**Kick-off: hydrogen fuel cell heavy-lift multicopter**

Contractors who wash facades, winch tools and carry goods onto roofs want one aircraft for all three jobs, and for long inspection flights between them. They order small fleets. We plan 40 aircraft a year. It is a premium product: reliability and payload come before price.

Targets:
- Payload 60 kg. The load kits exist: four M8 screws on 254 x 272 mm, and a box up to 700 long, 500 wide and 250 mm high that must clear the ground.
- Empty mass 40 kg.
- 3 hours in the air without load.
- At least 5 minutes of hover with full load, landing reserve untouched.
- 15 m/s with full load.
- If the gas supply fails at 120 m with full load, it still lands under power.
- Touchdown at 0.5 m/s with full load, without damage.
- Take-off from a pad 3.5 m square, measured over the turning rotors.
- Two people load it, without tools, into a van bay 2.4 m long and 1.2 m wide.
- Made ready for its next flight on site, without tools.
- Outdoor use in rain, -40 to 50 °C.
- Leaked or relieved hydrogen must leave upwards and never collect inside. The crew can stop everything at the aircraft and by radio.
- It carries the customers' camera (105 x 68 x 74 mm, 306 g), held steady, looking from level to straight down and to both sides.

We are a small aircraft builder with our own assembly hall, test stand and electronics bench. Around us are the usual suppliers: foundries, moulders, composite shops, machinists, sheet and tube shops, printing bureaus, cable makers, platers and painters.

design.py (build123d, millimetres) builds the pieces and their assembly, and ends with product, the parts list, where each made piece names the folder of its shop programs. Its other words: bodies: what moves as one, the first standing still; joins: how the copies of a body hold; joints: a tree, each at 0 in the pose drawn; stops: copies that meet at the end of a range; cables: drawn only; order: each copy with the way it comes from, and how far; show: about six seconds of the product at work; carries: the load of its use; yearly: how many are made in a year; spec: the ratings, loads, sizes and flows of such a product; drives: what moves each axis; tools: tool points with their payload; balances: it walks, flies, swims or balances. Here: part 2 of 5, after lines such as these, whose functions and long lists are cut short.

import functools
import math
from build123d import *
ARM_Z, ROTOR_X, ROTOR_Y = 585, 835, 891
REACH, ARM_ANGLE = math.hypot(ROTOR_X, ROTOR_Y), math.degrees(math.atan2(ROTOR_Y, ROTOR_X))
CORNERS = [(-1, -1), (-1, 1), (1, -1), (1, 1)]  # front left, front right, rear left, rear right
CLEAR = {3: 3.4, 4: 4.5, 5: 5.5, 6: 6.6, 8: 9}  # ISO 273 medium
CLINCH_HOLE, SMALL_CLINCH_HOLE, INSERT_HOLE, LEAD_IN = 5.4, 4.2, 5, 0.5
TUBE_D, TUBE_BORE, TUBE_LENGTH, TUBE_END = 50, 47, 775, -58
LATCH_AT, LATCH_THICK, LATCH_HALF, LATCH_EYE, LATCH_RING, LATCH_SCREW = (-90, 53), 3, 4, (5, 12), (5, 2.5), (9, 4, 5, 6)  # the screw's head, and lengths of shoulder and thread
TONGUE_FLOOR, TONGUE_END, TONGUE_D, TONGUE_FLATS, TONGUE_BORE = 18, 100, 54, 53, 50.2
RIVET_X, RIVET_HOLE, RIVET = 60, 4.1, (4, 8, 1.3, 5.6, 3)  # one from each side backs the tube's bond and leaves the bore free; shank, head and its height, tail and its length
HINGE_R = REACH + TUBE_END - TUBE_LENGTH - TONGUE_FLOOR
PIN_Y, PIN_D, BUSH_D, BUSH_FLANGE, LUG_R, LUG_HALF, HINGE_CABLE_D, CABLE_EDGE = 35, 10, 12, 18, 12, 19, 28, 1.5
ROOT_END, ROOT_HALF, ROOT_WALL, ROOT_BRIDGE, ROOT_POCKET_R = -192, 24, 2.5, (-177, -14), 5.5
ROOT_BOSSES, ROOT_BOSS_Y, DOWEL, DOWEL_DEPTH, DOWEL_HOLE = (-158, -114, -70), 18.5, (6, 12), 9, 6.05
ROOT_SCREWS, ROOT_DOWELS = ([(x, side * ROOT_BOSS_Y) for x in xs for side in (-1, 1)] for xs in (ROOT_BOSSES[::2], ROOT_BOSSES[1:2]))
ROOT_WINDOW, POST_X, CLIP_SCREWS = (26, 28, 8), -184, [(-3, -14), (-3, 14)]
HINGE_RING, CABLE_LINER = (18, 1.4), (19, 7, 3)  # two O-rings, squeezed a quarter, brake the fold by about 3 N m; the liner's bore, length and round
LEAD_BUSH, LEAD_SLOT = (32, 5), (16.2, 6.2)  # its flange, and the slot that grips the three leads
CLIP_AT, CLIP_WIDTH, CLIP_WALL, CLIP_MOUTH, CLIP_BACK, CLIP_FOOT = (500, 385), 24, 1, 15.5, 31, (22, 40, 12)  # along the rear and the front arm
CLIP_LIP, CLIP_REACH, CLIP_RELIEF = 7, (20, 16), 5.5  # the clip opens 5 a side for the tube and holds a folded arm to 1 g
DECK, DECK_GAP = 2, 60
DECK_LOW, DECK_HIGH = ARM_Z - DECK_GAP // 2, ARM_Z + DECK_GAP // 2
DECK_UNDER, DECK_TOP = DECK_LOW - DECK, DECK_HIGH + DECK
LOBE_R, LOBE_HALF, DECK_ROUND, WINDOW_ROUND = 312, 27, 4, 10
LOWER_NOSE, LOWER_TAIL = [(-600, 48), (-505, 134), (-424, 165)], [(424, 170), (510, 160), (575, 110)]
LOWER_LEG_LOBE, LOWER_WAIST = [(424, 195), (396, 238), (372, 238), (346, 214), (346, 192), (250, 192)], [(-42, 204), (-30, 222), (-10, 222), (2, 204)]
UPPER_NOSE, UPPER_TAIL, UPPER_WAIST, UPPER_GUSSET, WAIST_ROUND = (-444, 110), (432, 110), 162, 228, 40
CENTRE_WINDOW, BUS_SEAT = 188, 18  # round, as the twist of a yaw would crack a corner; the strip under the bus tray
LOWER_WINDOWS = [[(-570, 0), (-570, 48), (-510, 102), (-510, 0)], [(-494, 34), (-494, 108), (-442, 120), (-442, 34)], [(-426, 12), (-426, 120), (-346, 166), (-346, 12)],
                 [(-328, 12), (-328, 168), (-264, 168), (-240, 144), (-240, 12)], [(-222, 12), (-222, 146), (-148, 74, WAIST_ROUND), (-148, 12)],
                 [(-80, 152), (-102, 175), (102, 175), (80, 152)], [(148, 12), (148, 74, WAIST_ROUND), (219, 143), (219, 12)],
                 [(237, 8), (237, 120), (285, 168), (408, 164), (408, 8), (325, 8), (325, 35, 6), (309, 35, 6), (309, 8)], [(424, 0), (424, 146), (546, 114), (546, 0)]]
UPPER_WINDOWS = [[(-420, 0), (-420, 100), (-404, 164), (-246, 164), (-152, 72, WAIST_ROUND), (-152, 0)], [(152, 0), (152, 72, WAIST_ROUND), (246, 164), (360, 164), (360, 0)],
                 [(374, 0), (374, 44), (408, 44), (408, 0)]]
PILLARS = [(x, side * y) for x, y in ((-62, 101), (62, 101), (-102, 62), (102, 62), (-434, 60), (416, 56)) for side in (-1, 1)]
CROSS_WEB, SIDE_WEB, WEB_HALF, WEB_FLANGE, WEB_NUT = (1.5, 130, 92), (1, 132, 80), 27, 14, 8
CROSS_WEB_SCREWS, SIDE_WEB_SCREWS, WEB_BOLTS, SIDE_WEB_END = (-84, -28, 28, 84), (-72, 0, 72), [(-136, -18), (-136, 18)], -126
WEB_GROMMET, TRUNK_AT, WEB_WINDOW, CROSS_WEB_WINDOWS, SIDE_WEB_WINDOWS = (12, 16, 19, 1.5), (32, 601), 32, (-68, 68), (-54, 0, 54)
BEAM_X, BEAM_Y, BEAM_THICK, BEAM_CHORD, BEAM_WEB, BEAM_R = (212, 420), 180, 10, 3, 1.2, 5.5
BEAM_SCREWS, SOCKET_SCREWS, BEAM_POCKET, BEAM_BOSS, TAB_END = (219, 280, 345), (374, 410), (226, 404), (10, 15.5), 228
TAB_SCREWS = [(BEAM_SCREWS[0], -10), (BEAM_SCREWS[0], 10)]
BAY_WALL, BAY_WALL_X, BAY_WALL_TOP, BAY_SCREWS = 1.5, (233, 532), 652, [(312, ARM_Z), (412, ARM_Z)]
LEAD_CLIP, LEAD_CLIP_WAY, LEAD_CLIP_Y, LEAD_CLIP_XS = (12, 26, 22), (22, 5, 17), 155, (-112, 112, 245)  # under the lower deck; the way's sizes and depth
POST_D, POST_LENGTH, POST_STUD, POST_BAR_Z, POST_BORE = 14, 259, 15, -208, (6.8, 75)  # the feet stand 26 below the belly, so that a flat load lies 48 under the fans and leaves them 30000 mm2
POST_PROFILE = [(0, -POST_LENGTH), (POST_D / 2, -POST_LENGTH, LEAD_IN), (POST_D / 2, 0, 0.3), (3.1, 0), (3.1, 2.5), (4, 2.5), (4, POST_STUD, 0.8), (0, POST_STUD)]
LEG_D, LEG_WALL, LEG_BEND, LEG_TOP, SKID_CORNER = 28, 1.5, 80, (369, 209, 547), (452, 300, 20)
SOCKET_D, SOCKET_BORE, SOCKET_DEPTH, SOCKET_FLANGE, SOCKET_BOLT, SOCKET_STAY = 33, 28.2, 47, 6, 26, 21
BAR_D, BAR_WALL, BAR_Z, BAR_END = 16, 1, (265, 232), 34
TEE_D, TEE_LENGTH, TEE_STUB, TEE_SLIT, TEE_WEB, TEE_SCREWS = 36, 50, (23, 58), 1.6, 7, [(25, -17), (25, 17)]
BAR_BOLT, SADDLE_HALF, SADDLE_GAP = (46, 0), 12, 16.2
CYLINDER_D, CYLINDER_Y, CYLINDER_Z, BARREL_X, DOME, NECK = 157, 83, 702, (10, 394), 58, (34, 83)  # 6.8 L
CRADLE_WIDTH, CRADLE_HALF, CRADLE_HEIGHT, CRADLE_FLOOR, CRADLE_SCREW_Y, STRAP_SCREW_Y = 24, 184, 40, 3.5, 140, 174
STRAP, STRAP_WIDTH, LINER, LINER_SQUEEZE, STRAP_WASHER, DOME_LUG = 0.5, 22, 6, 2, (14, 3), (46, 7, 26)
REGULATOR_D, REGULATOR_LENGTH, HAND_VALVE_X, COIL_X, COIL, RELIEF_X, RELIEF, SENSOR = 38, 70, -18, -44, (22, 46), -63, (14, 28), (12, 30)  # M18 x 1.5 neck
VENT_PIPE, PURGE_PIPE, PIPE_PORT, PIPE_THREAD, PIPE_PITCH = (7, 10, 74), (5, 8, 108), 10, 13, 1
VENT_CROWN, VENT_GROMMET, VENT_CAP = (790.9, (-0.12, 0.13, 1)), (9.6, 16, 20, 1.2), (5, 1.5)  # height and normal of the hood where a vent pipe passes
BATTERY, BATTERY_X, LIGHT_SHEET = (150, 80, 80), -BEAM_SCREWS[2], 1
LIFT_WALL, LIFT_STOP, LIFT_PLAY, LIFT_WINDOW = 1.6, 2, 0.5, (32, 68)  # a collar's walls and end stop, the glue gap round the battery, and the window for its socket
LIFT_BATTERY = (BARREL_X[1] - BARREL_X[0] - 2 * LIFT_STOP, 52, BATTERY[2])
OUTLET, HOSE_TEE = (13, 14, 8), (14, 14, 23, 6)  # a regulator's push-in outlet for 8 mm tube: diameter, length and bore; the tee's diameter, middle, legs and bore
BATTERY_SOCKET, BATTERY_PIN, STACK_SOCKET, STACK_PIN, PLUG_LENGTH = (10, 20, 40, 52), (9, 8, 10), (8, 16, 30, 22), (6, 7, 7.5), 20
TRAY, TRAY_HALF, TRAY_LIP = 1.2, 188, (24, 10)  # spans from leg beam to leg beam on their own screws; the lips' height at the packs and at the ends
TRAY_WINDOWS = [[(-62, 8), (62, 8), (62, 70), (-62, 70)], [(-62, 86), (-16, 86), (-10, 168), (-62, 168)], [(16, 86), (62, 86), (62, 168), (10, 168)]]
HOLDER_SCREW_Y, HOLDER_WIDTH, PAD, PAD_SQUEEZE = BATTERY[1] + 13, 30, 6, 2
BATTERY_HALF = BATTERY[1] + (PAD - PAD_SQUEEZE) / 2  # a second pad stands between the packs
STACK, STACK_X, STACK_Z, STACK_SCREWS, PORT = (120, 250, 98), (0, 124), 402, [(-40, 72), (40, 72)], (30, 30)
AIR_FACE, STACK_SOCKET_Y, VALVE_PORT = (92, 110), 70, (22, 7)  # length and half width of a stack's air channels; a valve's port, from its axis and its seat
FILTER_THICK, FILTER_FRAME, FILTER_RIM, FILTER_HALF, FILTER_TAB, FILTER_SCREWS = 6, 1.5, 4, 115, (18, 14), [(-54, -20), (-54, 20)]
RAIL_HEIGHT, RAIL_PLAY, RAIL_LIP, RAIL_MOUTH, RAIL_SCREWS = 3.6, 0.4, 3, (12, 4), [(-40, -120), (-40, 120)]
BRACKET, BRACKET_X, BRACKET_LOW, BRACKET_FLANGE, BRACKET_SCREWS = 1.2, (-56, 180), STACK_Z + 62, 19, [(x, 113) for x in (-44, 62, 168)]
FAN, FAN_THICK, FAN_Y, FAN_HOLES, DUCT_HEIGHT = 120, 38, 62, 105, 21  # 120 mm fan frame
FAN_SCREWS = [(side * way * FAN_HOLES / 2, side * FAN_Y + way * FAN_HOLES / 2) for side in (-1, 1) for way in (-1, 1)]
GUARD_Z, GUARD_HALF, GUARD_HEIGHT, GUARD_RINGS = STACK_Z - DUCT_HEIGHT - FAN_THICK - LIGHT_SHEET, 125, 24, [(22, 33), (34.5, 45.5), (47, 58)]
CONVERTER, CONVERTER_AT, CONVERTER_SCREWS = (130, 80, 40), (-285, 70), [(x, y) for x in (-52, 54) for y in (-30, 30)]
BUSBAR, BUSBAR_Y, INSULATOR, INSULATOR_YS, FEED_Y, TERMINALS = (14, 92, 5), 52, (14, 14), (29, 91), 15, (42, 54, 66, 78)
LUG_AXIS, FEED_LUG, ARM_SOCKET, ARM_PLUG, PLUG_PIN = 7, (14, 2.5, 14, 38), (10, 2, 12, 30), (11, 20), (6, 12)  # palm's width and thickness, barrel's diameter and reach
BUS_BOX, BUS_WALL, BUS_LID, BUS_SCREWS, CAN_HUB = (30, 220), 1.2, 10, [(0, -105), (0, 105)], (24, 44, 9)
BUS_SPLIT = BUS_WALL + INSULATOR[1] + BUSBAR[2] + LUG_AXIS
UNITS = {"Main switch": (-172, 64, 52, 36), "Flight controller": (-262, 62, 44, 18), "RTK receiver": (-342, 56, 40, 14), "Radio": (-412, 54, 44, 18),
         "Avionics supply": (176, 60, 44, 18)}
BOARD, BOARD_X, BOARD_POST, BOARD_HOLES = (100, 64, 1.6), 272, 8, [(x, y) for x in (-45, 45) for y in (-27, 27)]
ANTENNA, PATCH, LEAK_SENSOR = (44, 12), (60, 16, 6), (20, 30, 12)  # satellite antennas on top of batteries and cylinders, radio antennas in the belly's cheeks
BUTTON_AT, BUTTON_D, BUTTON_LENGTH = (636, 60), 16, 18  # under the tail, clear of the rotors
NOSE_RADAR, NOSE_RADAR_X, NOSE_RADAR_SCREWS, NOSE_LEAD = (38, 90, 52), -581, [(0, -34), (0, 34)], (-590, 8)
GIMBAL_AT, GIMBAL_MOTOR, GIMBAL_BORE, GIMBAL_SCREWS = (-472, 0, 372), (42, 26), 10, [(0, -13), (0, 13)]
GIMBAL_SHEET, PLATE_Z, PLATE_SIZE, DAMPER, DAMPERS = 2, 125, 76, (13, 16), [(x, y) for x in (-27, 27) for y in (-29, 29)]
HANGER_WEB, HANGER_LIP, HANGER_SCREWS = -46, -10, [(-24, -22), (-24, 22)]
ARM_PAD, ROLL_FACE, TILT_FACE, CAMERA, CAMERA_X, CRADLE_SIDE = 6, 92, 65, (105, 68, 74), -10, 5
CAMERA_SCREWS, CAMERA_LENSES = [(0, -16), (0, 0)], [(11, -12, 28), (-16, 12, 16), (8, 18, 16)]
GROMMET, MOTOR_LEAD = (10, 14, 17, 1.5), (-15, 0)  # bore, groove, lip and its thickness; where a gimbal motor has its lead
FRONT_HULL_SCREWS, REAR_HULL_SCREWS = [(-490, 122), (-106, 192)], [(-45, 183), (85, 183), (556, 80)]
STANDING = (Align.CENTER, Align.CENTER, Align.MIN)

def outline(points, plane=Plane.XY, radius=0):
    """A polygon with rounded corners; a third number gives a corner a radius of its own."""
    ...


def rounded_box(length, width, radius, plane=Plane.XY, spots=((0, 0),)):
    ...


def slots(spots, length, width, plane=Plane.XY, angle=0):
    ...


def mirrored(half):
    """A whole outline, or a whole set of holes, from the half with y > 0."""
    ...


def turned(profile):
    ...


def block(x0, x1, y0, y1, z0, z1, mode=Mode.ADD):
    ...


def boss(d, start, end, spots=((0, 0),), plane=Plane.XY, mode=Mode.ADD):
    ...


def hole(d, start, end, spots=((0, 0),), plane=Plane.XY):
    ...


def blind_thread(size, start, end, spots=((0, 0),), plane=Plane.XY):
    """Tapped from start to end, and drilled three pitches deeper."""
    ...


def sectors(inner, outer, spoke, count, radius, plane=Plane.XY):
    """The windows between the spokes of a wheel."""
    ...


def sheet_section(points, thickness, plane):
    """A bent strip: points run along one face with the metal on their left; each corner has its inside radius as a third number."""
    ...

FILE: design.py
def make_cable_liner():
    """Lines the tongue's mouth, where the leads slide."""
    (bore, length, radius), outer = CABLE_LINER, HINGE_CABLE_D / 2 - 0.1
    with BuildPart() as liner:
        revolve(outline([(bore / 2, 0, radius), (outer, 0), (outer, length), (bore / 2, length, radius)], Plane.XZ), Axis.Z)
    return liner.part


def make_lead_bush():
    """Split, to close round the leads; the pull on them seats its flange on the inside of the fork."""
    flange, thick = LEAD_BUSH
    with BuildPart() as bush:
        revolve(turned([(0, -thick), (flange / 2, -thick, 1), (flange / 2, 0), (HINGE_CABLE_D / 2 + 0.1, 0), (HINGE_CABLE_D / 2 + 0.1, 6.5, 1), (0, 6.5)]), Axis.Z)
        extrude(slots([(0, 0)], *LEAD_SLOT, angle=90), 10, both=True, mode=Mode.SUBTRACT)
    return bush.part


def make_flanged_bush():
    with BuildPart() as bush:
        boss(BUSH_D, -9, 0)
        boss(BUSH_FLANGE, 0, 1)
        hole(PIN_D + 0.03, -9, 1)
    return bush.part


def clip_seat(k):
    """On the axis of the folded arm that corner k holds: z points out of the clip's mouth, x along the tube."""
    return folded(k ^ 2) * Pos(CLIP_AT[k // 2], 0, 0) * Rot(90, 0, 0)


def make_clip_bracket(k):
    """Stands on the fork of corner k."""
    (length, width, foot), seat, x = CLIP_FOOT, Plane(CLIPS[k].inverse() * clip_seat(k)), CLIP_SCREWS[0][0]
    back = seat.origin - seat.z_dir * (CLIP_BACK + 13)
    reach, (wide, thick) = Vector(back.X - x, back.Y), CLIP_REACH
    with BuildPart() as bracket:
        extrude(rounded_box(length, width, 4, spots=[(x, 0)]), back.Z + thick / 2)
        extrude(slots([(x + reach.X / 2, reach.Y / 2)], reach.length + wide, wide, Plane.XY.offset(back.Z), math.degrees(math.atan2(reach.Y, reach.X))), thick / 2, both=True)
        extrude(rounded_box(CLIP_WIDTH, 18, 4, seat.offset(-CLIP_BACK)), -17)
        hole(TUBE_D + 2 * CLIP_RELIEF, -TUBE_LENGTH, TUBE_LENGTH, plane=Plane(seat.origin, z_dir=seat.x_dir))
        hole(3.3, -CLIP_BACK, -CLIP_BACK - 15, plane=seat)
        extrude(rounded_box(14, back.Z - thick / 2 - 6, 4, Plane.YZ.offset(x), [(0, (back.Z - thick / 2) / 2 + 3)]), length / 2, both=True, mode=Mode.SUBTRACT)
        hole(CLEAR[5], 0, foot, CLIP_SCREWS)
        hole(9.2, foot, back.Z + wide, CLIP_SCREWS)
    return bracket.part


def make_arm_clip():
    mouth, flare = math.sqrt((TUBE_D + CLIP_WALL) ** 2 / 4 - CLIP_MOUTH ** 2) + 0.1, CLIP_LIP / 2 * math.sin(math.radians(45))
    with BuildPart() as clip:
        for wall, mode in ((CLIP_WALL, Mode.ADD), (0, Mode.SUBTRACT)):
            boss(TUBE_D + 2 * wall, -CLIP_WIDTH / 2, CLIP_WIDTH / 2, plane=Plane.YZ, mode=mode)
            block(-CLIP_WIDTH / 2, CLIP_WIDTH / 2, -7 - wall, 7 + wall, CLIP_WALL - wall - CLIP_BACK, 0, mode)
        block(-CLIP_WIDTH, CLIP_WIDTH, -TUBE_D, TUBE_D, CLIP_MOUTH, TUBE_D, Mode.SUBTRACT)
        for side in (-1, 1):
            extrude(slots([(side * (mouth + flare), CLIP_MOUTH + flare)], CLIP_LIP + CLIP_WALL, CLIP_WALL, Plane.YZ, side * 45), CLIP_WIDTH / 2, both=True)
        hole(CLEAR[4], 0, -CLIP_BACK)
    return clip.part


# ================================================================ frame
def on_arm(r, aside):
    """A point of the plan, beside the axis of the rear right arm."""
    return tuple(Vector(r, aside).rotate(Axis.Z, ARM_ANGLE))[:2]


def arm_edge(y, aside):
    """Where the edge of a deck's lobe comes to y."""
    angle = math.radians(ARM_ANGLE)
    return on_arm((y - aside * math.cos(angle)) / math.sin(angle), aside)


def fore(points):
    return [(-x, *rest) for x, *rest in points]


def all_corners(points):
    return [(sx * x, sy * y) for sx, sy in CORNERS for x, y in points]


def deck_dowels():
    return all_corners([on_arm(HINGE_R + x, y) for x, y in ROOT_DOWELS])


def cross_web_screws():
    return [(CROSS_WEB[1] - WEB_NUT, y) for y in CROSS_WEB_SCREWS]


def side_web_screws(level):
    """In the lower flange (level -1), which points outward, or in the upper one (1)."""
    t, y, _ = SIDE_WEB
    return [(x, y - WEB_NUT if level > 0 else y + t + WEB_NUT) for x in SIDE_WEB_SCREWS]


def web_screws(level):
    return [(way * x, way * y) for way in (1, -1) for x, y in cross_web_screws() + side_web_screws(level)]


def deck_holes(beam_screws, level):
    hole(DOWEL_HOLE, 0, DECK, deck_dowels())
    hole(CLEAR[5], 0, DECK, all_corners([on_arm(HINGE_R + x, y) for x, y in ROOT_SCREWS] + [(x, BEAM_Y) for x in beam_screws]))
    hole(CLEAR[4], 0, DECK, PILLARS + web_screws(level))


def deck_windows(halves):
    for half in halves:
        for points in [mirrored([p for p in half if p[1]])] if half[0][1] == 0 else [half, mirrored(half)[len(half):]]:
            extrude(outline(points, radius=WINDOW_ROUND), DECK, mode=Mode.SUBTRACT)


def unit_screws(name):
    return ((9 - UNITS[name][1] / 2, 0), (UNITS[name][1] / 2 - 9, 0))


def hull_screws():
    return mirrored(FRONT_HULL_SCREWS + REAR_HULL_SCREWS)


def make_lower_deck():
    lobe = [*LOWER_LEG_LOBE, on_arm(LOBE_R, -LOBE_HALF), on_arm(LOBE_R, LOBE_HALF), arm_edge(LOWER_WAIST[0][1], LOBE_HALF)]
    with BuildPart() as deck:
        extrude(outline(mirrored([*LOWER_NOSE, *fore(lobe), *LOWER_WAIST, *lobe[::-1], *LOWER_TAIL]), radius=DECK_ROUND), DECK)
        deck_windows(LOWER_WINDOWS)
        with BuildSketch() as centre:
            Circle(CENTRE_WINDOW / 2)
            Rectangle(BUS_SEAT, CENTRE_WINDOW, mode=Mode.SUBTRACT)
            fillet(centre.vertices().filter_by(lambda corner: abs(corner.X) < BUS_SEAT), WINDOW_ROUND)
        extrude(amount=DECK, mode=Mode.SUBTRACT)
        deck_holes(BEAM_SCREWS + SOCKET_SCREWS, -1)
        hole(CLEAR[8], 0, DECK, all_corners([on_arm(HINGE_R + POST_X, 0)]))
        hole(CLEAR[5], 0, DECK, all_corners([socket_stay()]) + INSULATORS)
        hole(CLEAR[4], 0, DECK, mirrored(BRACKET_SCREWS + [(CONVERTER_AT[0] + x, CONVERTER_AT[1] + y) for x, y in CONVERTER_SCREWS]))
        hole(CLEAR[4], 0, DECK, [(GIMBAL_AT[0] + x, y) for x, y in HANGER_SCREWS] + [(NOSE_RADAR_X + x, y) for x, y in NOSE_RADAR_SCREWS])
        hole(CLEAR[3], 0, DECK, [(UNITS[name][0] + x, y) for name in UNITS for x, y in unit_screws(name)])
        hole(7.1, 0, DECK, mirrored(belly_screws()))
        hole(SMALL_CLINCH_HOLE, 0, DECK, [(BOARD_X + x, y) for x, y in BOARD_HOLES] + hull_screws())
        hole(GROMMET[1], 0, DECK, [GIMBAL_AT[:2]])
        hole(NOSE_LEAD[1], 0, DECK, [(NOSE_LEAD[0], 0)])
    return deck.part


def upper_deck_nuts():
    return mirrored([(BARREL_X[0] + CRADLE_WIDTH / 2, CRADLE_SCREW_Y), (BARREL_X[1] - CRADLE_WIDTH / 2, CRADLE_SCREW_Y)])


def make_upper_deck():
    edge = BEAM_Y + BEAM_THICK / 2
    side = [(BEAM_X[1], edge), (UPPER_GUSSET, edge), on_arm(LOBE_R, -LOBE_HALF), on_arm(LOBE_R, LOBE_HALF), (*arm_edge(UPPER_WAIST, LOBE_HALF), WAIST_ROUND)]
    with BuildPart() as deck:
        extrude(outline(mirrored([UPPER_NOSE, *fore(side), *side[::-1], UPPER_TAIL]), radius=DECK_ROUND), DECK)
        deck_windows(UPPER_WINDOWS)
        hole(CENTRE_WINDOW, 0, DECK)
        deck_holes(BEAM_SCREWS + SOCKET_SCREWS[1:], 1)
        hole(CLINCH_HOLE, 0, DECK, upper_deck_nuts())
    return deck.part


def block_side(side):
    """The face of the rear right root block toward the tail (-1) or the flank (1), in the webs' coordinates: x runs outward from the pins, z out of the face."""
    return Plane((*on_arm(HINGE_R, side * ROOT_HALF), 0), x_dir=(*on_arm(1, 0), 0), z_dir=(*on_arm(0, side), 0))


def web_ends(side):
    """The two block faces that a cross web (-1) or a side web (1) is bolted to."""
    face, flip = block_side(side), (lambda v: (-side * v.X, side * v.Y, 0))
    return [face, Plane(flip(face.origin), x_dir=flip(face.x_dir), z_dir=flip(face.z_dir))]


def web_grommets():
    """Two for the feeds of the busbars and two for the trunks of small leads, as y and z from the arms' axes."""
    return [(side * y, z - ARM_Z) for y, z in ((FEED_Y, DECK_LOW + BUS_SPLIT), TRUNK_AT) for side in (-1, 1)]

def make_cross_web():
    """The rear one, about the arms' plane. A channel whose ends bend on to the root blocks, and again on to the leg beams."""
    (t, x, half), top, tab = CROSS_WEB, DECK_GAP / 2, BEAM_Y - BEAM_THICK / 2
    knee = on_arm((x - on_arm(0, -ROOT_HALF)[0]) / on_arm(1, 0)[0], -ROOT_HALF)
    with BuildPart() as web:
        extrude(sheet_section(mirrored([(TAB_END, tab), (*arm_edge(tab, -ROOT_HALF), t), (*knee, t)]), t, Plane.XY), WEB_HALF, both=True)
        extrude(sheet_section([(x - WEB_FLANGE, -top), (x + t, -top, t), (x + t, top, t), (x - WEB_FLANGE, top)], t, Plane.XZ), half, both=True)
        hole(CLINCH_HOLE, -top, top, cross_web_screws())
        hole(WEB_GROMMET[1], x, x + t, web_grommets(), Plane.YZ)
        hole(WEB_WINDOW, x, x + t, [(y, 0) for y in CROSS_WEB_WINDOWS], Plane.YZ)
        for face in web_ends(-1):
            hole(CLEAR[5], -t, 2 * t, WEB_BOLTS, face)
        hole(CLEAR[5], -BEAM_Y, BEAM_Y, TAB_SCREWS, Plane.XZ)
    return web.part


def make_side_web():
    """The right one, about the arms' plane. Its lower flange points outward, clear of the stack bracket's screws."""
    (t, y, half), top = SIDE_WEB, DECK_GAP / 2
    end = [(*arm_edge(y, ROOT_HALF), t), on_arm(HINGE_R + SIDE_WEB_END, ROOT_HALF)]
    with BuildPart() as web:
        extrude(sheet_section([*fore(end[::-1]), *end], t, Plane.XY), WEB_HALF, both=True)
        extrude(sheet_section([(y + t + WEB_FLANGE, t - top), (y + t, t - top, t), (y + t, top, t), (y - WEB_FLANGE, top)], t, Plane.YZ), half, both=True)
        for level in (-1, 1):
            hole(CLINCH_HOLE, 0, level * top, side_web_screws(level))
        hole(WEB_WINDOW, -y, -y - t, [(x, 0) for x in SIDE_WEB_WINDOWS], Plane.XZ)
        for face in web_ends(1):
            hole(CLEAR[5], -t, 2 * t, WEB_BOLTS, face)
    return web.part


def beam_pocket(plane):
    """Between the end posts, round a boss for each deck screw."""
    (x0, x1), (width, depth), half = BEAM_POCKET, BEAM_BOSS, DECK_GAP / 2

    def chord(level, xs):
        edge, tip = level * (half - BEAM_CHORD), level * (half - depth)
        bosses = [p for x in xs if x0 < x < x1 for p in ((x - width / 2, edge), (x - width / 2, tip, 4.5), (x + width / 2, tip, 4.5), (x + width / 2, edge))]
        return [(x0, edge), *bosses, (x1, edge)]

    return outline(chord(-1, BEAM_SCREWS + SOCKET_SCREWS) + chord(1, BEAM_SCREWS)[::-1], plane, BEAM_R)


def make_leg_beam():
    half, bay_screws = DECK_GAP / 2, [(x, z - ARM_Z) for x, z in BAY_SCREWS]
    with BuildPart() as beam:
        block(*BEAM_X, -BEAM_THICK / 2, BEAM_THICK / 2, -half, half)
        for side in (-1, 1):
            extrude(beam_pocket(Plane.XZ.offset(side * BEAM_WEB / 2)), side * BEAM_THICK, mode=Mode.SUBTRACT)
        boss(8, -BEAM_THICK / 2, BEAM_THICK / 2, bay_screws[:1], Plane.XZ)
        blind_thread(5, half, half - 11, [(x, 0) for x in BEAM_SCREWS + SOCKET_SCREWS[1:]])
        blind_thread(5, -half, 11 - half, [(x, 0) for x in BEAM_SCREWS + SOCKET_SCREWS])
        hole(5, -BEAM_THICK, BEAM_THICK, TAB_SCREWS, Plane.XZ)
        hole(3, -BEAM_THICK, BEAM_THICK, bay_screws, Plane.XZ)
    return beam.part


def make_lead_clip():
    (length, width, height), (way, gap, depth) = LEAD_CLIP, LEAD_CLIP_WAY
    with BuildPart() as clip:
        extrude(rounded_box(length, width, 2), 1.5)
        extrude(rounded_box(width, height, 2, Plane.YZ, [(0, height / 2)]), 2, both=True)
        extrude(slots([(0, depth)], way, gap, Plane.YZ), length, both=True, mode=Mode.SUBTRACT)
    return clip.part


def make_bay_wall():
    with BuildPart() as wall:
        extrude(outline([(x, z) for x, z in zip(BAY_WALL_X + BAY_WALL_X[::-1], [DECK_LOW + 1] * 2 + [BAY_WALL_TOP] * 2)], radius=3), BAY_WALL)
        hole(CLEAR[3], 0, BAY_WALL, BAY_SCREWS)
    return wall.part


def make_payload_post():
    """Its stud is set in the root block with thread lock; the load is screwed to its foot."""
    with BuildPart() as post:
        revolve(turned(POST_PROFILE), Axis.Z)
        hole(8, -POST_LENGTH, 16 - POST_LENGTH)
        hole(POST_BORE[0], -POST_LENGTH, POST_BORE[1] - POST_LENGTH)
        hole(5, -POST_D, POST_D, [(0, POST_BAR_Z)], Plane.XZ)  # for a tommy bar
    return post.part


# ================================================================ landing gear
def leg_way(sx=1, sy=1):
    """The way down a leg."""
    run = (Vector(SKID_CORNER) - Vector(LEG_TOP)).normalized()
    return Vector(sx * run.X, sy * run.Y, run.Z)


def leg_point(sx, sy, z):
    return Vector(sx * LEG_TOP[0], sy * LEG_TOP[1], LEG_TOP[2]) + leg_way(sx, sy) * ((z - LEG_TOP[2]) / leg_way().Z)


def leg_bolt(sx, sy):
    """The plane of a leg's cross bolt, which is level and square to the leg."""
    return Plane(leg_point(sx, sy, LEG_TOP[2]) + leg_way(sx, sy) * SOCKET_BOLT, z_dir=leg_way(sx, sy).cross(Vector(0, 0, sx * sy)))


def socket_stay():
    """The socket's outer screw."""
    return tuple(Vector(LEG_TOP) + Vector(leg_way().X, leg_way().Y).normalized() * SOCKET_STAY)[:2]


def make_leg_frame():
    path = [leg_point(-1, 1, LEG_TOP[2]), leg_point(-1, 1, SKID_CORNER[2]), leg_point(1, 1, SKID_CORNER[2]), leg_point(1, 1, LEG_TOP[2])]
    with BuildPart() as frame:
        with BuildLine() as line:
            FilletPolyline(*path, radius=LEG_BEND)
        with BuildSketch(Plane(path[0], z_dir=leg_way(-1, 1))):
            Circle(LEG_D / 2)
            Circle(LEG_D / 2 - LEG_WALL, mode=Mode.SUBTRACT)
        sweep(path=line.wire())
        for sx in (-1, 1):
            hole(5.2, -LEG_D, LEG_D, plane=leg_bolt(sx, 1))
    return frame.part


def make_leg_socket(hand):
    top, drift = Vector(LEG_TOP), leg_way() * (-SOCKET_DEPTH / leg_way().Z)
    screws, run = [(x - top.X, BEAM_Y - top.Y) for x in SOCKET_SCREWS], Vector(drift.X, drift.Y)
    barrel = slots([tuple(run / 2)[:2]], run.length + SOCKET_D, SOCKET_D, Plane.XY.offset(SOCKET_FLANGE), math.degrees(math.atan2(run.Y, run.X)))
    (x0, y), (x1, _) = screws
    with BuildPart() as socket:
        extrude(outline([(x0 - 7, y - 7), (x1 + 8, y - 7), (x1 + 8, y + 6), (22, 28), (2, 28), (-20, 8), (-20, -8)], radius=7), SOCKET_FLANGE)
        extrude(barrel, -SOCKET_DEPTH - SOCKET_FLANGE)
        hole(SOCKET_BORE, 0, 2 * SOCKET_DEPTH, plane=Plane((0, 0, 0), z_dir=leg_way()))
        hole(CLEAR[5], -SOCKET_D, SOCKET_D, plane=Plane(leg_way() * SOCKET_BOLT, z_dir=leg_bolt(1, 1).z_dir))
        hole(CLEAR[5], 0, SOCKET_FLANGE, screws)
        blind_thread(5, SOCKET_FLANGE, SOCKET_FLANGE - 11, [tuple(Vector(*socket_stay()) - top)[:2]])
        if hand < 0:
            mirror(about=Plane.XZ, mode=Mode.REPLACE)
    return socket.part


def make_tee():
    """Two screws close the slit on the leg. The crossbar runs along +x, bolted into a saddle that is open below, so that it drops out when the belly must come off."""
    leg, (stub, length) = Plane((0, 0, 0), z_dir=(leg_way().Y, 0, math.sqrt(1 - leg_way().Y ** 2))), TEE_STUB
    with BuildPart() as tee:
        boss(TEE_D, -TEE_LENGTH / 2, TEE_LENGTH / 2, plane=leg)
        boss(stub, 0, length, plane=Plane.YZ)
        extrude(outline([(12, -24), (BAR_END - 2, -24, 5), (BAR_END - 2, 0), (length - 4, 0), (length - 4, 6), (32, 23, 5), (12, 22)], Plane.XZ), TEE_WEB, both=True)
        extrude(rounded_box(length - BAR_END + 4, BAR_D, 3, Plane.XZ, [((length + BAR_END) / 2 - 2, 0)]), SADDLE_HALF, both=True)
        hole(LEG_D + 0.1, -TEE_LENGTH, TEE_LENGTH, plane=leg)
        extrude(slots([(0, -BAR_D / 2)], SADDLE_GAP + BAR_D, SADDLE_GAP, Plane.YZ.offset(BAR_END), 90), length - BAR_END, mode=Mode.SUBTRACT)
        block(0, length, -TEE_SLIT / 2, TEE_SLIT / 2, -TEE_LENGTH, TEE_LENGTH, Mode.SUBTRACT)
        hole(CLEAR[4], -SADDLE_HALF, SADDLE_HALF, [*TEE_SCREWS, BAR_BOLT], Plane.XZ)
    return tee.part


def bar_length(z):
    return round(2 * (leg_point(1, 1, z).Y - BAR_END - 1))


def bar_holes(z):
    return [bar_length(z) / 2 + side * round(leg_point(1, 1, z).Y - BAR_BOLT[0], 1) for side in (-1, 1)]


def make_crossbar(z):
    with BuildPart() as bar:
        boss(BAR_D, 0, bar_length(z))
        hole(BAR_D - 2 * BAR_WALL, 0, bar_length(z))
        hole(4.2, -BAR_D, BAR_D, [(0, along) for along in bar_holes(z)], Plane.XZ)
    return bar.part


def make_nose_radar():
    length, width, height = NOSE_RADAR
    with BuildPart() as radar:
        extrude(outline([(-width / 2, 0), (-width / 2, -height, 16), (width / 2, -height, 16), (width / 2, 0)], Plane.YZ), length / 2, both=True)
        chamfer([e for e in radar.faces().sort_by(Axis.X)[0].edges() if e.center().Z < -1], 4)
        hole(4, 0, -10, NOSE_RADAR_SCREWS)
    return radar.part


# ================================================================ hydrogen and power
@functools.cache
def make_cylinder(grow=0):
    """Along x from the start of its barrel; the neck points forward. With grow, the room that it takes with its liners."""
    radius, barrel, (neck, tip) = CYLINDER_D / 2 + grow, BARREL_X[1] - BARREL_X[0], NECK
    with BuildPart() as cylinder:
        with BuildSketch():
            Rectangle(barrel, 2 * radius, align=(Align.MIN, Align.CENTER))
            with Locations((0, 0), (barrel, 0)):
                Ellipse(DOME + grow, radius)
            Rectangle(tip, neck, align=(Align.MAX, Align.CENTER))
            split(bisect_by=Plane.ZX)
        revolve(axis=Axis.X)
        hole(18, -tip, 22 - tip, plane=Plane.YZ)
    return cylinder.part


def make_regulator():
    """Two piston stages in the barrel; hand valve, shut-off solenoid and relief port on top; fill coupling and gauge at its sides; pressure sensor below."""
    with BuildPart() as regulator:
        boss(18, 0, 18, plane=Plane.YZ)
        boss(REGULATOR_D, 0, -REGULATOR_LENGTH, plane=Plane.YZ)
        boss(OUTLET[0], -REGULATOR_LENGTH, -REGULATOR_LENGTH - OUTLET[1], plane=Plane.YZ)
        hole(OUTLET[2], -REGULATOR_LENGTH, -REGULATOR_LENGTH - OUTLET[1], plane=Plane.YZ)
        boss(12, 0, 30, [(HAND_VALVE_X, 0)])
        boss(28, 30, 40, [(HAND_VALVE_X, 0)])
        boss(14, -36, 36, [(HAND_VALVE_X, 0)], Plane.XZ)
        boss(COIL[0], 0, COIL[1], [(COIL_X, 0)])
        boss(SENSOR[0], 0, -SENSOR[1], [(HAND_VALVE_X, 0)])
        boss(RELIEF[0], 0, RELIEF[1], [(RELIEF_X, 0)])
        hole(VENT_PIPE[1], RELIEF[1] - PIPE_PORT, RELIEF[1], [(RELIEF_X, 0)])
    return regulator.part


def make_hose_tee():
    """From the mouth of the regulator's outlet, which grips its stem; the run points forward and the branch to the left."""
    (_, stem, tube), (d, middle, leg, bore) = OUTLET, HOSE_TEE
    with BuildPart() as tee:
        boss(tube, 0, stem, plane=Plane.YZ)
        boss(d, 0, -middle - leg, plane=Plane.YZ)
        boss(d - 1, 0, leg, [(-middle, 0)], Plane.XZ)
        hole(bore, stem, -middle - leg, plane=Plane.YZ)
        hole(bore - 1, 0, leg, [(-middle, 0)], Plane.XZ)
    return tee.part


def pipe_profile(bore, d, length):
    return [(bore / 2, 0), (d / 2, 0, 0.7), (d / 2, length, 0.7), (bore / 2, length)]


def make_pipe(sizes):
    """Threaded at z = 0."""
    with BuildPart() as pipe:
        revolve(turned(pipe_profile(*sizes)), Axis.Z)
    return pipe.part


def make_vent_cap():
    (bore, d, _), (stem, head) = VENT_PIPE, VENT_CAP
    with BuildPart() as cap:
        revolve(turned([(0, -stem), (bore / 2 + 0.1, -stem, LEAD_IN), (bore / 2 + 0.1, 0), (d / 2 - 0.3, 0), (d / 2 - 0.3, head, 0.8), (0, head)]), Axis.Z)
    return cap.part


def make_cradle():
    """x runs from the start of the barrels toward their middle; two lugs reach under the domes and stop the cylinders."""
    height, floor, (reach, half, top) = CRADLE_HEIGHT, CRADLE_FLOOR, DOME_LUG
    with BuildPart() as cradle:
        extrude(outline([(-160, 0), (160, 0), (CRADLE_HALF, height - 12), (CRADLE_HALF, height), (-CRADLE_HALF, height), (-CRADLE_HALF, height - 12)], Plane.YZ), CRADLE_WIDTH)
        for side in (-1, 1):
            block(-reach, 0, side * CYLINDER_Y - half, side * CYLINDER_Y + half, 0, top)
            extrude(outline([(side * y, z) for y, z in ((120, floor), (158, floor), (176, 26), (157, 35))], Plane.YZ, 3), CRADLE_WIDTH, mode=Mode.SUBTRACT)
        extrude(outline([(-45, floor), (45, floor), (7, height - 3), (-7, height - 3)], Plane.YZ, 3), CRADLE_WIDTH, mode=Mode.SUBTRACT)
        with Locations(*[(0, y, CYLINDER_Z - DECK_TOP) for y in (-CYLINDER_Y, CYLINDER_Y)]):
            add(make_cylinder(LINER - LINER_SQUEEZE), mode=Mode.SUBTRACT)
        hole(9, floor, height, mirrored([(CRADLE_WIDTH / 2, CRADLE_SCREW_Y)]))
        hole(CLEAR[4], 0, floor, mirrored([(CRADLE_WIDTH / 2, CRADLE_SCREW_Y)]))
        hole(INSERT_HOLE, height - 8, height, mirrored([(CRADLE_WIDTH / 2, STRAP_SCREW_Y)]))
    return cradle.part


def make_cradle_liner(x0, x1, half, top):
    """A length of tape in a saddle or on a lug, about the cylinder's axis; top is its height over the deck."""
    with BuildPart() as liner:
        add(make_cylinder(LINER - LINER_SQUEEZE))
        add(make_cylinder(-LINER_SQUEEZE), mode=Mode.SUBTRACT)
        block(x0, x1, -half, half, DECK_TOP - CYLINDER_Z, DECK_TOP - CYLINDER_Z + top, Mode.INTERSECT)
    return liner.part


def make_cylinder_strap():
    radius, rise = CYLINDER_D / 2 + LINER - LINER_SQUEEZE, CYLINDER_Z - DECK_TOP - CRADLE_HEIGHT
    half = [(CYLINDER_Y + radius, rise + radius, radius), (CYLINDER_Y + radius, 0, 1), (CRADLE_HALF, 0)]
    with BuildPart() as strap:
        extrude(sheet_section([(-y, *rest) for y, *rest in half[::-1]] + half, STRAP, Plane.YZ), STRAP_WIDTH / 2, both=True)
        hole(CLEAR[4], 0, STRAP, mirrored([(0, STRAP_SCREW_Y)]))
    return strap.part


def make_strap_washer():
    """Holds the strap's foot down right beside its bend."""
    with BuildPart() as washer:
        extrude(rounded_box(STRAP_WIDTH, STRAP_WASHER[0], 2), STRAP_WASHER[1])
        hole(CLEAR[4], 0, STRAP_WASHER[1])
    return washer.part


def make_strap_liner():
    radius, rise = CYLINDER_D / 2 - LINER_SQUEEZE, CYLINDER_Z - DECK_TOP - CRADLE_HEIGHT
    half = [(CYLINDER_Y + radius, rise + radius, radius), (CYLINDER_Y + radius, rise - 10)]
    with BuildPart() as liner:
        extrude(sheet_section([(-y, *rest) for y, *rest in half[::-1]] + half, LINER, Plane.YZ), STRAP_WIDTH / 2 - 1, both=True)
    return liner.part


def pins(socket, pin):
    """Plus and minus, on the face of a power socket."""
    return [(0, socket[3] + side * pin[2]) for side in (-1, 1)]


def power_socket(socket, pin, face):
    """Shrouded and keyed; it stands on the plane face, whose origin lies on the unit's foot."""
    length, width, height, z = socket
    extrude(rounded_box(width, height, 2, face, [(0, z)]), length)
    hole(pin[0], length - pin[1] - 1, length, pins(socket, pin), face)


def make_plug(socket, pin, face):
    length, width, height, z = socket
    with BuildPart() as plug:
        extrude(rounded_box(width, height, 4, face.offset(length), [(0, z)]), PLUG_LENGTH)
        boss(pin[0], length - pin[1], length, pins(socket, pin), face)
    return plug.part


def battery_face(size=BATTERY):
    return Plane.YZ.offset(size[0] / 2)


def make_battery(size=BATTERY):
    """Its socket takes the craft's plug or the charger's."""
    with BuildPart() as battery:
        extrude(rounded_box(*size[:2], 4), size[2])
        chamfer([edge for z in (0, -1) for edge in battery.faces().sort_by(Axis.Z)[z].edges()], 2)
        power_socket(BATTERY_SOCKET, BATTERY_PIN, battery_face(size))
    return battery.part


def make_battery_collar():
    """About the axis of a saddle. Its rim lies under the strap like a cylinder's barrel, and its toe on the cradle's lug like a dome."""
    (_, width, height), (reach, half, top), wall, radius = LIFT_BATTERY, DOME_LUG, LIFT_WALL, CYLINDER_D / 2
    y, z, lug = width / 2 + LIFT_PLAY, height / 2 + LIFT_PLAY, DECK_TOP + top - CYLINDER_Z
    with BuildPart() as collar:
        add(make_cylinder())
        add(make_cylinder(-wall), mode=Mode.SUBTRACT)
        block(-reach, 0, -half, half, -radius, lug, Mode.INTERSECT)
        extrude(outline([(-reach, -radius), (STRAP_WIDTH, -radius), (STRAP_WIDTH, -z), (0, -z), (-reach, lug - wall)], Plane.XZ), wall / 2, both=True)
        add(make_cylinder(), mode=Mode.INTERSECT)
        with BuildSketch(Plane.YZ):
            Circle(radius)
            Circle(radius - wall, mode=Mode.SUBTRACT)
            with GridLocations(2 * y + wall, 0, 2, 1):
                Rectangle(wall, CYLINDER_D)
            with GridLocations(0, 2 * z + wall, 1, 2):
                Rectangle(CYLINDER_D, wall)
            Circle(radius, mode=Mode.INTERSECT)
        extrude(amount=STRAP_WIDTH)
        block(0, LIFT_STOP, -y, y, -z, z)
        extrude(rounded_box(*LIFT_WINDOW, 4, Plane.YZ), LIFT_STOP, mode=Mode.SUBTRACT)
    return collar.part


def tray_screws():
    return mirrored([(-x - BATTERY_X, BEAM_Y) for x in BEAM_SCREWS[1:] + SOCKET_SCREWS[1:]])


def make_battery_tray():
    x, t, (high, low) = BATTERY[0] / 2 + 0.3 + TRAY, TRAY, TRAY_LIP
    with BuildPart() as tray:
        extrude(sheet_section([(-x, high), (-x, 0, 1.5), (x, 0, 1.5), (x, high)], t, Plane.XZ), TRAY_HALF, both=True)
        side = [(TRAY_HALF, 0), (TRAY_HALF, low, 3), (BATTERY_HALF, high)]
        extrude(outline([*side, *fore(side[::-1])], Plane.YZ), x, both=True, mode=Mode.INTERSECT)
        deck_windows(TRAY_WINDOWS)
        hole(CLEAR[5], 0, t, tray_screws())
        hole(CLINCH_HOLE, 0, t, mirrored([(0, HOLDER_SCREW_Y)]))
    return tray.part


def make_battery_holder():
    y, t = BATTERY_HALF + 0.3, LIGHT_SHEET
    half = [(y, BATTERY[2] + PAD - PAD_SQUEEZE, t), (y, 0, t), (HOLDER_SCREW_Y + 8, 0)]
    with BuildPart() as holder:
        extrude(sheet_section([(-y, *rest) for y, *rest in half[::-1]] + half, t, Plane.YZ), HOLDER_WIDTH / 2, both=True)
        hole(CLEAR[4], 0, t, mirrored([(0, HOLDER_SCREW_Y)]))
    return holder.part


def stack_face():
    return Plane((-STACK[0] / 2, STACK_SOCKET_Y, 0), x_dir=(0, -1, 0), z_dir=(-1, 0, 0))


def make_stack():
    """Open cathode channels run from top to bottom between the end plates. Its poles lie in a fused socket, and none is bare."""
    length, width, height = STACK
    with BuildPart() as stack:
        extrude(rounded_box(length, width, 3), height)
        with Locations(*[(0, y, 0) for y in range(2 - AIR_FACE[1], AIR_FACE[1], 8)]):
            Box(AIR_FACE[0], 4, height, align=STANDING, mode=Mode.SUBTRACT)
        power_socket(STACK_SOCKET, STACK_PIN, stack_face())
        hole(4, 0, 12, FAN_SCREWS)
        hole(3, height, height - 8, FILTER_SCREWS + RAIL_SCREWS)
        for side in (-1, 1):
            hole(4, side * width / 2, side * (width / 2 - 10), STACK_SCREWS, Plane.XZ)
            hole(10, side * width / 2, side * (width / 2 - 10), [PORT], Plane.XZ)
    return stack.part


def filter_outline():
    """The mat covers the air channels of both stacks."""
    x, y = AIR_FACE[0] / 2 + FILTER_RIM, FILTER_HALF - RAIL_LIP - RAIL_PLAY
    return tuple(mirrored([(STACK_X[0] - x, y), (STACK_X[1] + x, y)]))


def filter_ends():
    return STACK_X[0] - AIR_FACE[0] / 2 - 2 * FILTER_RIM, STACK_X[1] + STACK[0] / 2


def make_filter_frame():
    """Carries the mat and slides on the stacks. With the rear hatch off and two thumb screws undone, it is drawn back by its tab, lowered and taken out."""
    (length, half), (front, rear), (reach, tab) = AIR_FACE, filter_ends(), FILTER_TAB
    with BuildPart() as frame:
        extrude(outline(mirrored([(front, FILTER_HALF), (rear, FILTER_HALF), (rear, tab), (rear + reach, tab)]), radius=4), FILTER_FRAME)
        extrude(rounded_box(length, half - 2, 3, spots=mirrored([(x, half / 2 + 1) for x in STACK_X])), FILTER_FRAME, mode=Mode.SUBTRACT)
        extrude(slots([(rear + reach / 2 - 2, 0)], 2 * tab - 8, reach - 6, angle=90), FILTER_FRAME, mode=Mode.SUBTRACT)
        hole(CLEAR[3], 0, FILTER_FRAME, [(STACK_X[1] - x, y) for x, y in FILTER_SCREWS])
    return frame.part


def make_filter_rails():
    """Two lipped rails with flared mouths, and the stop that joins them."""
    (front, rear), (run, flare), way, slot = filter_ends(), RAIL_MOUTH, FILTER_HALF + RAIL_PLAY, FILTER_FRAME + RAIL_PLAY
    stop, lips = front - RAIL_PLAY, rear - 2 * run
    with BuildPart() as rails:
        extrude(outline(mirrored([(x, STACK[1] / 2 - 0.5) for x in (STACK_X[0] - STACK[0] / 2, rear)]), radius=2), RAIL_HEIGHT)
        extrude(outline(mirrored([(stop, FILTER_HALF - RAIL_LIP), (lips, FILTER_HALF - RAIL_LIP), (lips, way), (rear - run, way), (rear, way + flare)])), RAIL_HEIGHT, mode=Mode.SUBTRACT)
        extrude(outline([(stop, 0), (lips, 0), (lips, RAIL_HEIGHT - 0.8), (lips - 6, slot), (stop, slot)], Plane.XZ), way, both=True, mode=Mode.SUBTRACT)
        hole(CLEAR[3], 0, RAIL_HEIGHT, [(x + turn * u, v) for x, turn in zip(STACK_X, (1, -1)) for u, v in RAIL_SCREWS])
    return rails.part


def make_valve(port=0):
    reach, z = VALVE_PORT
    with BuildPart() as valve:
        boss(10, -8, 0)
        with BuildSketch():
            RegularPolygon(10, 6, major_radius=False)
        extrude(amount=14)
        boss(19, 14, 38)
        boss(13, 0, reach, [(0, z)], Plane.YZ)
        if port:
            hole(port, reach - PIPE_PORT, reach, [(0, z)], Plane.YZ)
    return valve.part


def make_stack_bracket():
    """y from the stacks' end plates, z from the underside of the deck, x from its middle."""
    t, middle, depth = BRACKET, sum(BRACKET_X) / 2, DECK_UNDER - BRACKET_LOW
    with BuildPart() as bracket:
        extrude(sheet_section([(t, -depth), (t, 0, 1.5), (-BRACKET_FLANGE, 0)], t, Plane.YZ), BRACKET_X[1] - middle, both=True)
        extrude(rounded_box(96, 52, 10, Plane.XZ, [(-56, -40), (56, -40)]), t, both=True, mode=Mode.SUBTRACT)
        hole(CLEAR[4], -t, t, [(x + u - middle, STACK_Z + z - DECK_UNDER) for x in STACK_X for u, z in STACK_SCREWS], Plane.XZ)
        hole(CLINCH_HOLE, -t, 0, [(x - middle, y - STACK[1] / 2) for x, y in BRACKET_SCREWS])
    return bracket.part


def make_duct():
    with BuildPart() as duct:
        extrude(rounded_box(FAN, 2 * FAN_Y + FAN, 4), DUCT_HEIGHT)
        extrude(rounded_box(FAN - 3, FAN - 1, 26, spots=mirrored([(0, FAN_Y - 1)])), DUCT_HEIGHT, mode=Mode.SUBTRACT)
        extrude(rounded_box(FAN - 3, FAN + 1.5, 2.5, Plane.XY.offset(1.5), mirrored([(0, FAN_Y - 0.25)])), DUCT_HEIGHT, mode=Mode.SUBTRACT)
        boss(9, 0, DUCT_HEIGHT, FAN_SCREWS)
        hole(CLEAR[4], 0, DUCT_HEIGHT, FAN_SCREWS)
    return duct.part


def make_fan():
    with BuildPart() as fan:
        extrude(rounded_box(FAN, FAN, 5), FAN_THICK)
        hole(FAN - 4, 0, FAN_THICK)
        hole(CLEAR[4], 0, FAN_THICK, all_corners([(FAN_HOLES / 2, FAN_HOLES / 2)]))
        boss(46, 0, FAN_THICK - 2)
        with PolarLocations(0, 2):
            Box(FAN - 2, 4, 3, align=STANDING)
        with Locations((0, 0, 20)), PolarLocations(38, 7):
            Box(35, 30, 1.5, rotation=(40, 0, 0))
    return fan.part


def guard_fans():
    return [(x - sum(STACK_X) / 2, y) for x in STACK_X for y in (-FAN_Y, FAN_Y)]


def make_fan_guard():
    """A skirt hangs through the belly on each side; the air leaves between and under them."""
    half, t = GUARD_HALF, LIGHT_SHEET
    with BuildPart() as guard:
        extrude(sheet_section([(half, -GUARD_HEIGHT), (half, t, t), (-half, t, t), (-half, -GUARD_HEIGHT)], t, Plane.YZ), half, both=True)
        for x, y in guard_fans():
            for inner, outer in GUARD_RINGS:
                extrude(sectors(inner, outer, 3, 4, 0, Plane((x, y, 0))), t, mode=Mode.SUBTRACT)
        hole(CLEAR[4], 0, t, [(x + turn * u - sum(STACK_X) / 2, v) for x, turn in zip(STACK_X, (1, -1)) for u, v in FAN_SCREWS])
    return guard.part


def make_converter():
    length, width, height = CONVERTER
    with BuildPart() as converter:
        extrude(rounded_box(length, width, 3), -height + 12)
        with Locations(*[(0, y, -height) for y in range(-35, 36, 7)]):
            Box(length - 6, 2, 12, align=STANDING)
        hole(4, 0, -10, CONVERTER_SCREWS)
    return converter.part


def on_bar(ys):
    return [(0, y - BUSBAR_Y) for y in ys]


def make_busbar():
    width, length, thickness = BUSBAR
    with BuildPart() as bar:
        extrude(rounded_box(width, length, 3), thickness)
        hole(5, 0, thickness, on_bar(TERMINALS))
        hole(6, 0, thickness, on_bar([FEED_Y]))
        hole(CLEAR[5], 0, thickness, on_bar(INSULATOR_YS))
    return bar.part


def bus_shell(height):
    """Walls on a floor, a partition between the bars, screw bosses, and half a hole in the rim for each barrel."""
    width, length = BUS_BOX
    with BuildPart() as shell:
        extrude(rounded_box(width, length, 3), height)
        extrude(rounded_box(width - 2 * BUS_WALL, length - 2 * BUS_WALL, 3 - BUS_WALL, Plane.XY.offset(BUS_WALL)), height, mode=Mode.SUBTRACT)
        block(-width / 2 + 1, width / 2 - 1, -BUS_WALL / 2, BUS_WALL / 2, 0, height)
        boss(9, 0, height, BUS_SCREWS)
        for way, ys, d in ((-1, [FEED_Y], FEED_LUG[2]), (-1, TERMINALS[::2], ARM_SOCKET[2]), (1, TERMINALS[1::2], ARM_SOCKET[2])):
            hole(d + 0.6, 0, way * width, [(side * y, height) for y in ys for side in (-1, 1)], Plane.YZ)
    return shell.part


def make_bus_tray():
    with BuildPart() as tray:
        add(bus_shell(BUS_SPLIT))
        hole(CLEAR[5], 0, BUS_WALL, INSULATORS)
        hole(2.3, BUS_SPLIT - 10, BUS_SPLIT, BUS_SCREWS)
    return tray.part


def make_bus_lid():
    """Drawn lying on its back."""
    with BuildPart() as lid:
        add(bus_shell(BUS_LID))
        hole(CLEAR[3], 0, BUS_LID, BUS_SCREWS)
        hole(6.2, 0, BUS_LID - 2, BUS_SCREWS)
    return lid.part


@functools.cache
def make_spacer(across, length, size, depth):
    with BuildPart() as spacer:
        with BuildSketch():
            RegularPolygon(across / 2, 6, major_radius=False)
        extrude(amount=length)
        hole(size, 0, depth)
        hole(size, length - depth, length)
    return spacer.part


def make_lug(sizes, screw, bore=0):
    """A palm with an insulated barrel: a crimp lug or, with a bore, a socket."""
    width, thick, d, reach = sizes
    with BuildPart() as lug:
        extrude(outline(mirrored([(-width / 2, width / 2, 4), (BUSBAR[0] / 2 + 5, width / 2, 2)])), thick)
        block(BUSBAR[0] / 2 + 1, BUSBAR[0] / 2 + 5, -3, 3, 0, LUG_AXIS)
        boss(d, BUSBAR[0] / 2 + 3, reach, [(0, LUG_AXIS)], Plane.YZ)
        hole(screw + 0.3, 0, thick)
        if bore:
            hole(bore, reach - PLUG_PIN[1] - 1, reach, [(0, LUG_AXIS)], Plane.YZ)
    return lug.part


def make_arm_plug():
    face = ARM_SOCKET[3]
    with BuildPart() as plug:
        boss(ARM_PLUG[0], face, face + ARM_PLUG[1], [(0, LUG_AXIS)], Plane.YZ)
        boss(PLUG_PIN[0], face - PLUG_PIN[1], face, [(0, LUG_AXIS)], Plane.YZ)
    return plug.part


def make_gas_board():
    with BuildPart() as board:
        extrude(rounded_box(*BOARD[:2], 3), BOARD[2])
        hole(3.2, 0, BOARD[2], BOARD_HOLES)
    return board.part


def make_power_button():
    with BuildPart() as button:
        boss(BUTTON_D + 2, -1.5, 0)
        boss(BUTTON_D, 0, BUTTON_LENGTH)
    return button.part

def make_antenna():
    with BuildPart() as antenna:
        boss(ANTENNA[0], 0, ANTENNA[1])
        fillet(antenna.edges().sort_by(Axis.Z)[-1], 6)
    return antenna.part


# ================================================================ gimbal
def make_grommet(sizes, sheet):
    bore, groove, lip, edge = sizes
    with BuildPart() as grommet:
        revolve(turned([(bore / 2, -edge), (lip / 2, -edge, 1), (lip / 2, 0), (groove / 2, 0), (groove / 2, sheet), (lip / 2, sheet), (lip / 2, sheet + edge, 1), (bore / 2, sheet + edge)]), Axis.Z)
    return grommet.part


def make_gimbal_hanger():
    low, top, t = PLATE_Z + GIMBAL_SHEET + DAMPER[1], DECK_UNDER - GIMBAL_AT[2], GIMBAL_SHEET
    with BuildPart() as hanger:
        extrude(sheet_section([(HANGER_LIP, top), (HANGER_WEB, top, t), (HANGER_WEB, low, t), (PLATE_SIZE / 2, low)], t, Plane.XZ), PLATE_SIZE / 2, both=True)
        hole(SMALL_CLINCH_HOLE, low, low + t, DAMPERS)
        hole(40, low, low + t)
        hole(CLINCH_HOLE, top - t, top, HANGER_SCREWS)
    return hanger.part


def make_gimbal_plate():
    with BuildPart() as plate:
        extrude(rounded_box(PLATE_SIZE, PLATE_SIZE, 8), GIMBAL_SHEET)
        hole(CLEAR[3], 0, GIMBAL_SHEET, DAMPERS + GIMBAL_SCREWS)
        hole(GIMBAL_BORE + 6, 0, GIMBAL_SHEET)
        hole(8, 0, GIMBAL_SHEET, [MOTOR_LEAD])
    return plate.part


def make_damper():
    d, height = DAMPER
    with BuildPart() as damper:
        revolve(turned([(0, 0), (d / 2 - 2, 0), (d / 2, 4), (d / 2, height - 4), (d / 2 - 2, height), (1.5, height), (1.5, height + 5), (0, height + 5)]), Axis.Z)
        hole(3, 0, 6)
    return damper.part


def make_gimbal_motor_case():
    with BuildPart() as case:
        boss(GIMBAL_MOTOR[0], 0, 14)
        hole(GIMBAL_BORE + 4, 0, 14)
        hole(3, 0, 6, GIMBAL_SCREWS)
    return case.part


def make_gimbal_motor_output():
    d, length = GIMBAL_MOTOR
    with BuildPart() as output:
        boss(d, 14.4, length)
        boss(GIMBAL_BORE + 3.95, 1, length)
        hole(GIMBAL_BORE, 0, length)
        hole(3, length - 6, length, GIMBAL_SCREWS)
    return output.part


def motor_pad(start, end, plane):
    """The seat of a gimbal motor."""
    boss(GIMBAL_MOTOR[0], start, end, plane=plane)
    hole(CLEAR[3], start, end, GIMBAL_SCREWS, plane)
    hole(GIMBAL_BORE + 2, start, end, plane=plane)


def make_pan_arm():
    top, back = PLATE_Z - GIMBAL_MOTOR[1], ROLL_FACE + ARM_PAD
    with BuildPart() as arm:
        extrude(outline([(12, top), (30, top, 10), (back, 36, 10), (back, 18), (ROLL_FACE, 18), (ROLL_FACE, 27), (22, top - 10), (12, top - ARM_PAD)], Plane.XZ), 11, both=True)
        motor_pad(top - ARM_PAD, top, Plane.XY)
        motor_pad(ROLL_FACE, back, Plane.YZ)
        hole(5, ROLL_FACE, back, [MOTOR_LEAD], Plane.YZ)
    return arm.part


def make_roll_arm():
    back, side = ROLL_FACE - GIMBAL_MOTOR[1], -TILT_FACE - ARM_PAD
    with BuildPart() as arm:
        extrude(outline([(back, -12), (back, -54, 8), (back - 17, side, 8), (12, side), (12, -TILT_FACE), (26, -TILT_FACE), (back - 24, -TILT_FACE + 3), (back - ARM_PAD, -44),
                         (back - ARM_PAD, -12)]), 13, both=True)
        motor_pad(back - ARM_PAD, back, Plane.YZ)
        motor_pad(TILT_FACE, TILT_FACE + ARM_PAD, Plane.XZ)
        hole(5, TILT_FACE, TILT_FACE + ARM_PAD, [MOTOR_LEAD], Plane.XZ)
    return arm.part


def make_camera_cradle():
    side, floor = CAMERA[1] / 2, CAMERA[2] / 2
    with BuildPart() as cradle:
        extrude(outline([(-side - CRADLE_SIDE, -12), (-side - CRADLE_SIDE, -floor - 4, 6), (8, -floor - 4), (8, -floor), (8 - side, -floor), (-side, 8 - floor), (-side, -12)], Plane.YZ), 13, both=True)
        motor_pad(side, side + CRADLE_SIDE, Plane.XZ)
        hole(6.4, side, side + 2, GIMBAL_SCREWS, Plane.XZ)
        hole(CLEAR[3], -floor - 4, -floor, CAMERA_SCREWS)
    return cradle.part


def make_camera():
    length, width, height = CAMERA
    front = CAMERA_X - length / 2
    with BuildPart() as camera:
        with Locations((CAMERA_X, 0, 0)):
            Box(*CAMERA)
        chamfer(camera.edges().filter_by(Axis.X), 10)
        chamfer(camera.faces().sort_by(Axis.X)[0].edges(), 12, 4)
        chamfer(camera.faces().sort_by(Axis.X)[-1].edges(), 4)
        for y, z, d in CAMERA_LENSES:
            hole(d, front, front + 3, [(y, z)], Plane.YZ)
        hole(3, -height / 2, 7 - height / 2, CAMERA_SCREWS)
    return camera.part


@functools.cache
def make_lens(d):
    with BuildPart() as lens:
        boss(d - 0.1, 0, 2.5)
    return lens.part


# ================================================================ standard parts
CAP_HEADS = {3: (5.5, 3, 2.5), 4: (7, 4, 3), 5: (8.5, 5, 4), 6: (10, 6, 5), 8: (13, 8, 6)}  # ISO 4762: diameter, height, key
BUTTON_HEADS = {3: (5.7, 1.65, 2), 4: (7.6, 2.2, 2.5), 5: (9.5, 2.75, 3), 6: (10.5, 3.3, 4)}  # ISO 7380
TAPPING_HEAD = (5.5, 2.4, 2)


def key_socket(across, top, depth):
    with BuildSketch(Plane.XY.offset(top - depth)) as socket:
        RegularPolygon(across / 2, 6, major_radius=False)
    extrude(socket.sketch, depth, mode=Mode.SUBTRACT)


def make_cap_screw(size, length):
    d, height, key = CAP_HEADS[size]
    with BuildPart() as screw:
        boss(size, -length, 0)
        boss(d, 0, height)
        key_socket(key, height, height / 2)
    return screw.part


def make_button_screw(size, length, head=None):
    d, height, key = head or BUTTON_HEADS[size]
    with BuildPart() as screw:
        revolve(turned([(0, -length), (size / 2, -length), (size / 2, 0), (d / 2, 0), (d / 2, 0.15 * height), (0.38 * d, 0.65 * height), (0.22 * d, height), (0, height)]), Axis.Z)
        key_socket(key, height, height / 2)
    return screw.part


def make_shoulder_screw():
    d, height, shoulder, thread = LATCH_SCREW
    with BuildPart() as screw:
        boss(d, 0, height)
        boss(LATCH_EYE[0] - 0.05, -shoulder, 0)
        boss(4, -shoulder - thread, -shoulder)
        key_socket(2.5, height, height / 2)
    return screw.part


def make_thumb_screw(size=3, length=7):
    with BuildPart() as screw:
        revolve(turned([(0, -length), (size / 2, -length), (size / 2, 0), (3.2, 0), (3.2, 10), (5.5, 11), (5.5, 16, LEAD_IN), (0, 16)]), Axis.Z)
    return screw.part


def make_blind_rivet():
    """As set, through tongue and tube."""
    (d, head, height, tail, length), grip = RIVET, (TONGUE_FLATS - TUBE_BORE) / 2 + 0.2
    with BuildPart() as rivet:
        revolve(turned([(1, -grip - length), (tail / 2, -grip - length, 1), (tail / 2, -grip), (d / 2, -grip), (d / 2, 0), (head / 2, 0), (head / 2, height, 1), (1, height)]), Axis.Z)
    return rivet.part


def make_dowel():
    d, length = DOWEL
    with BuildPart() as dowel:
        revolve(turned([(0, 0), (d / 2, 0, 0.6), (d / 2, length, 0.6), (0, length)]), Axis.Z)
    return dowel.part


def make_nut(size, across, height, collar=0):
    with BuildPart() as nut:
        with BuildSketch():
            RegularPolygon(across / 2, 6, major_radius=False)
        extrude(amount=height)
        boss(across - 0.4, 0, height + collar)
        hole(size, 0, height + collar)
    return nut.part


def make_clinch_nut(size, shank, d, height):
    with BuildPart() as nut:
        boss(d, 0, height)
        boss(shank, -0.9, 0)
        hole(size, -0.9, height)
    return nut.part


def make_nut_plate():
    with BuildPart() as plate:
        extrude(slots([(0, 0)], 16, 6), 0.8)
        boss(5.4, 0, 4)
        hole(3, 0, 4)
    return plate.part


def make_insert():
    with BuildPart() as insert:
        boss(INSERT_HOLE, -6, 0)
        hole(4, -6, 0)
    return insert.part


def make_o_ring(bore, cord):
    with BuildPart() as ring:
        Torus((bore + cord) / 2, cord / 2)
    return ring.part


def make_e_clip():
    with BuildPart() as clip:
        boss(16, 0, 1)
        hole(8, 0, 1)
        block(0, 8, -3.3, 3.3, 0, 1, Mode.SUBTRACT)
    return clip.part


# ================================================================ covers
def both_sides(half):
    """A whole outline from its half with y >= 0, which starts on the centre line."""
    return [(x, -y) for x, y in half[:0:-1]] + list(half)


def across(half):
    """A line over the whole width from its half, which ends on the centre line."""
    return list(half) + [(x, -y, *radius) for x, y, *radius in half[-2::-1]]


def beside(points, gap, count=41, tangents=None):
    """Points on the curve that runs at gap to the left of the spline through points."""
    curve = Edge.make_spline([Vector(*p) for p in points], tangents)
    spots = [(curve @ (k / (count - 1)), curve % (k / (count - 1))) for k in range(count)]
    return [(p.X - gap * way.Y, p.Y + gap * way.X) for p, way in spots]
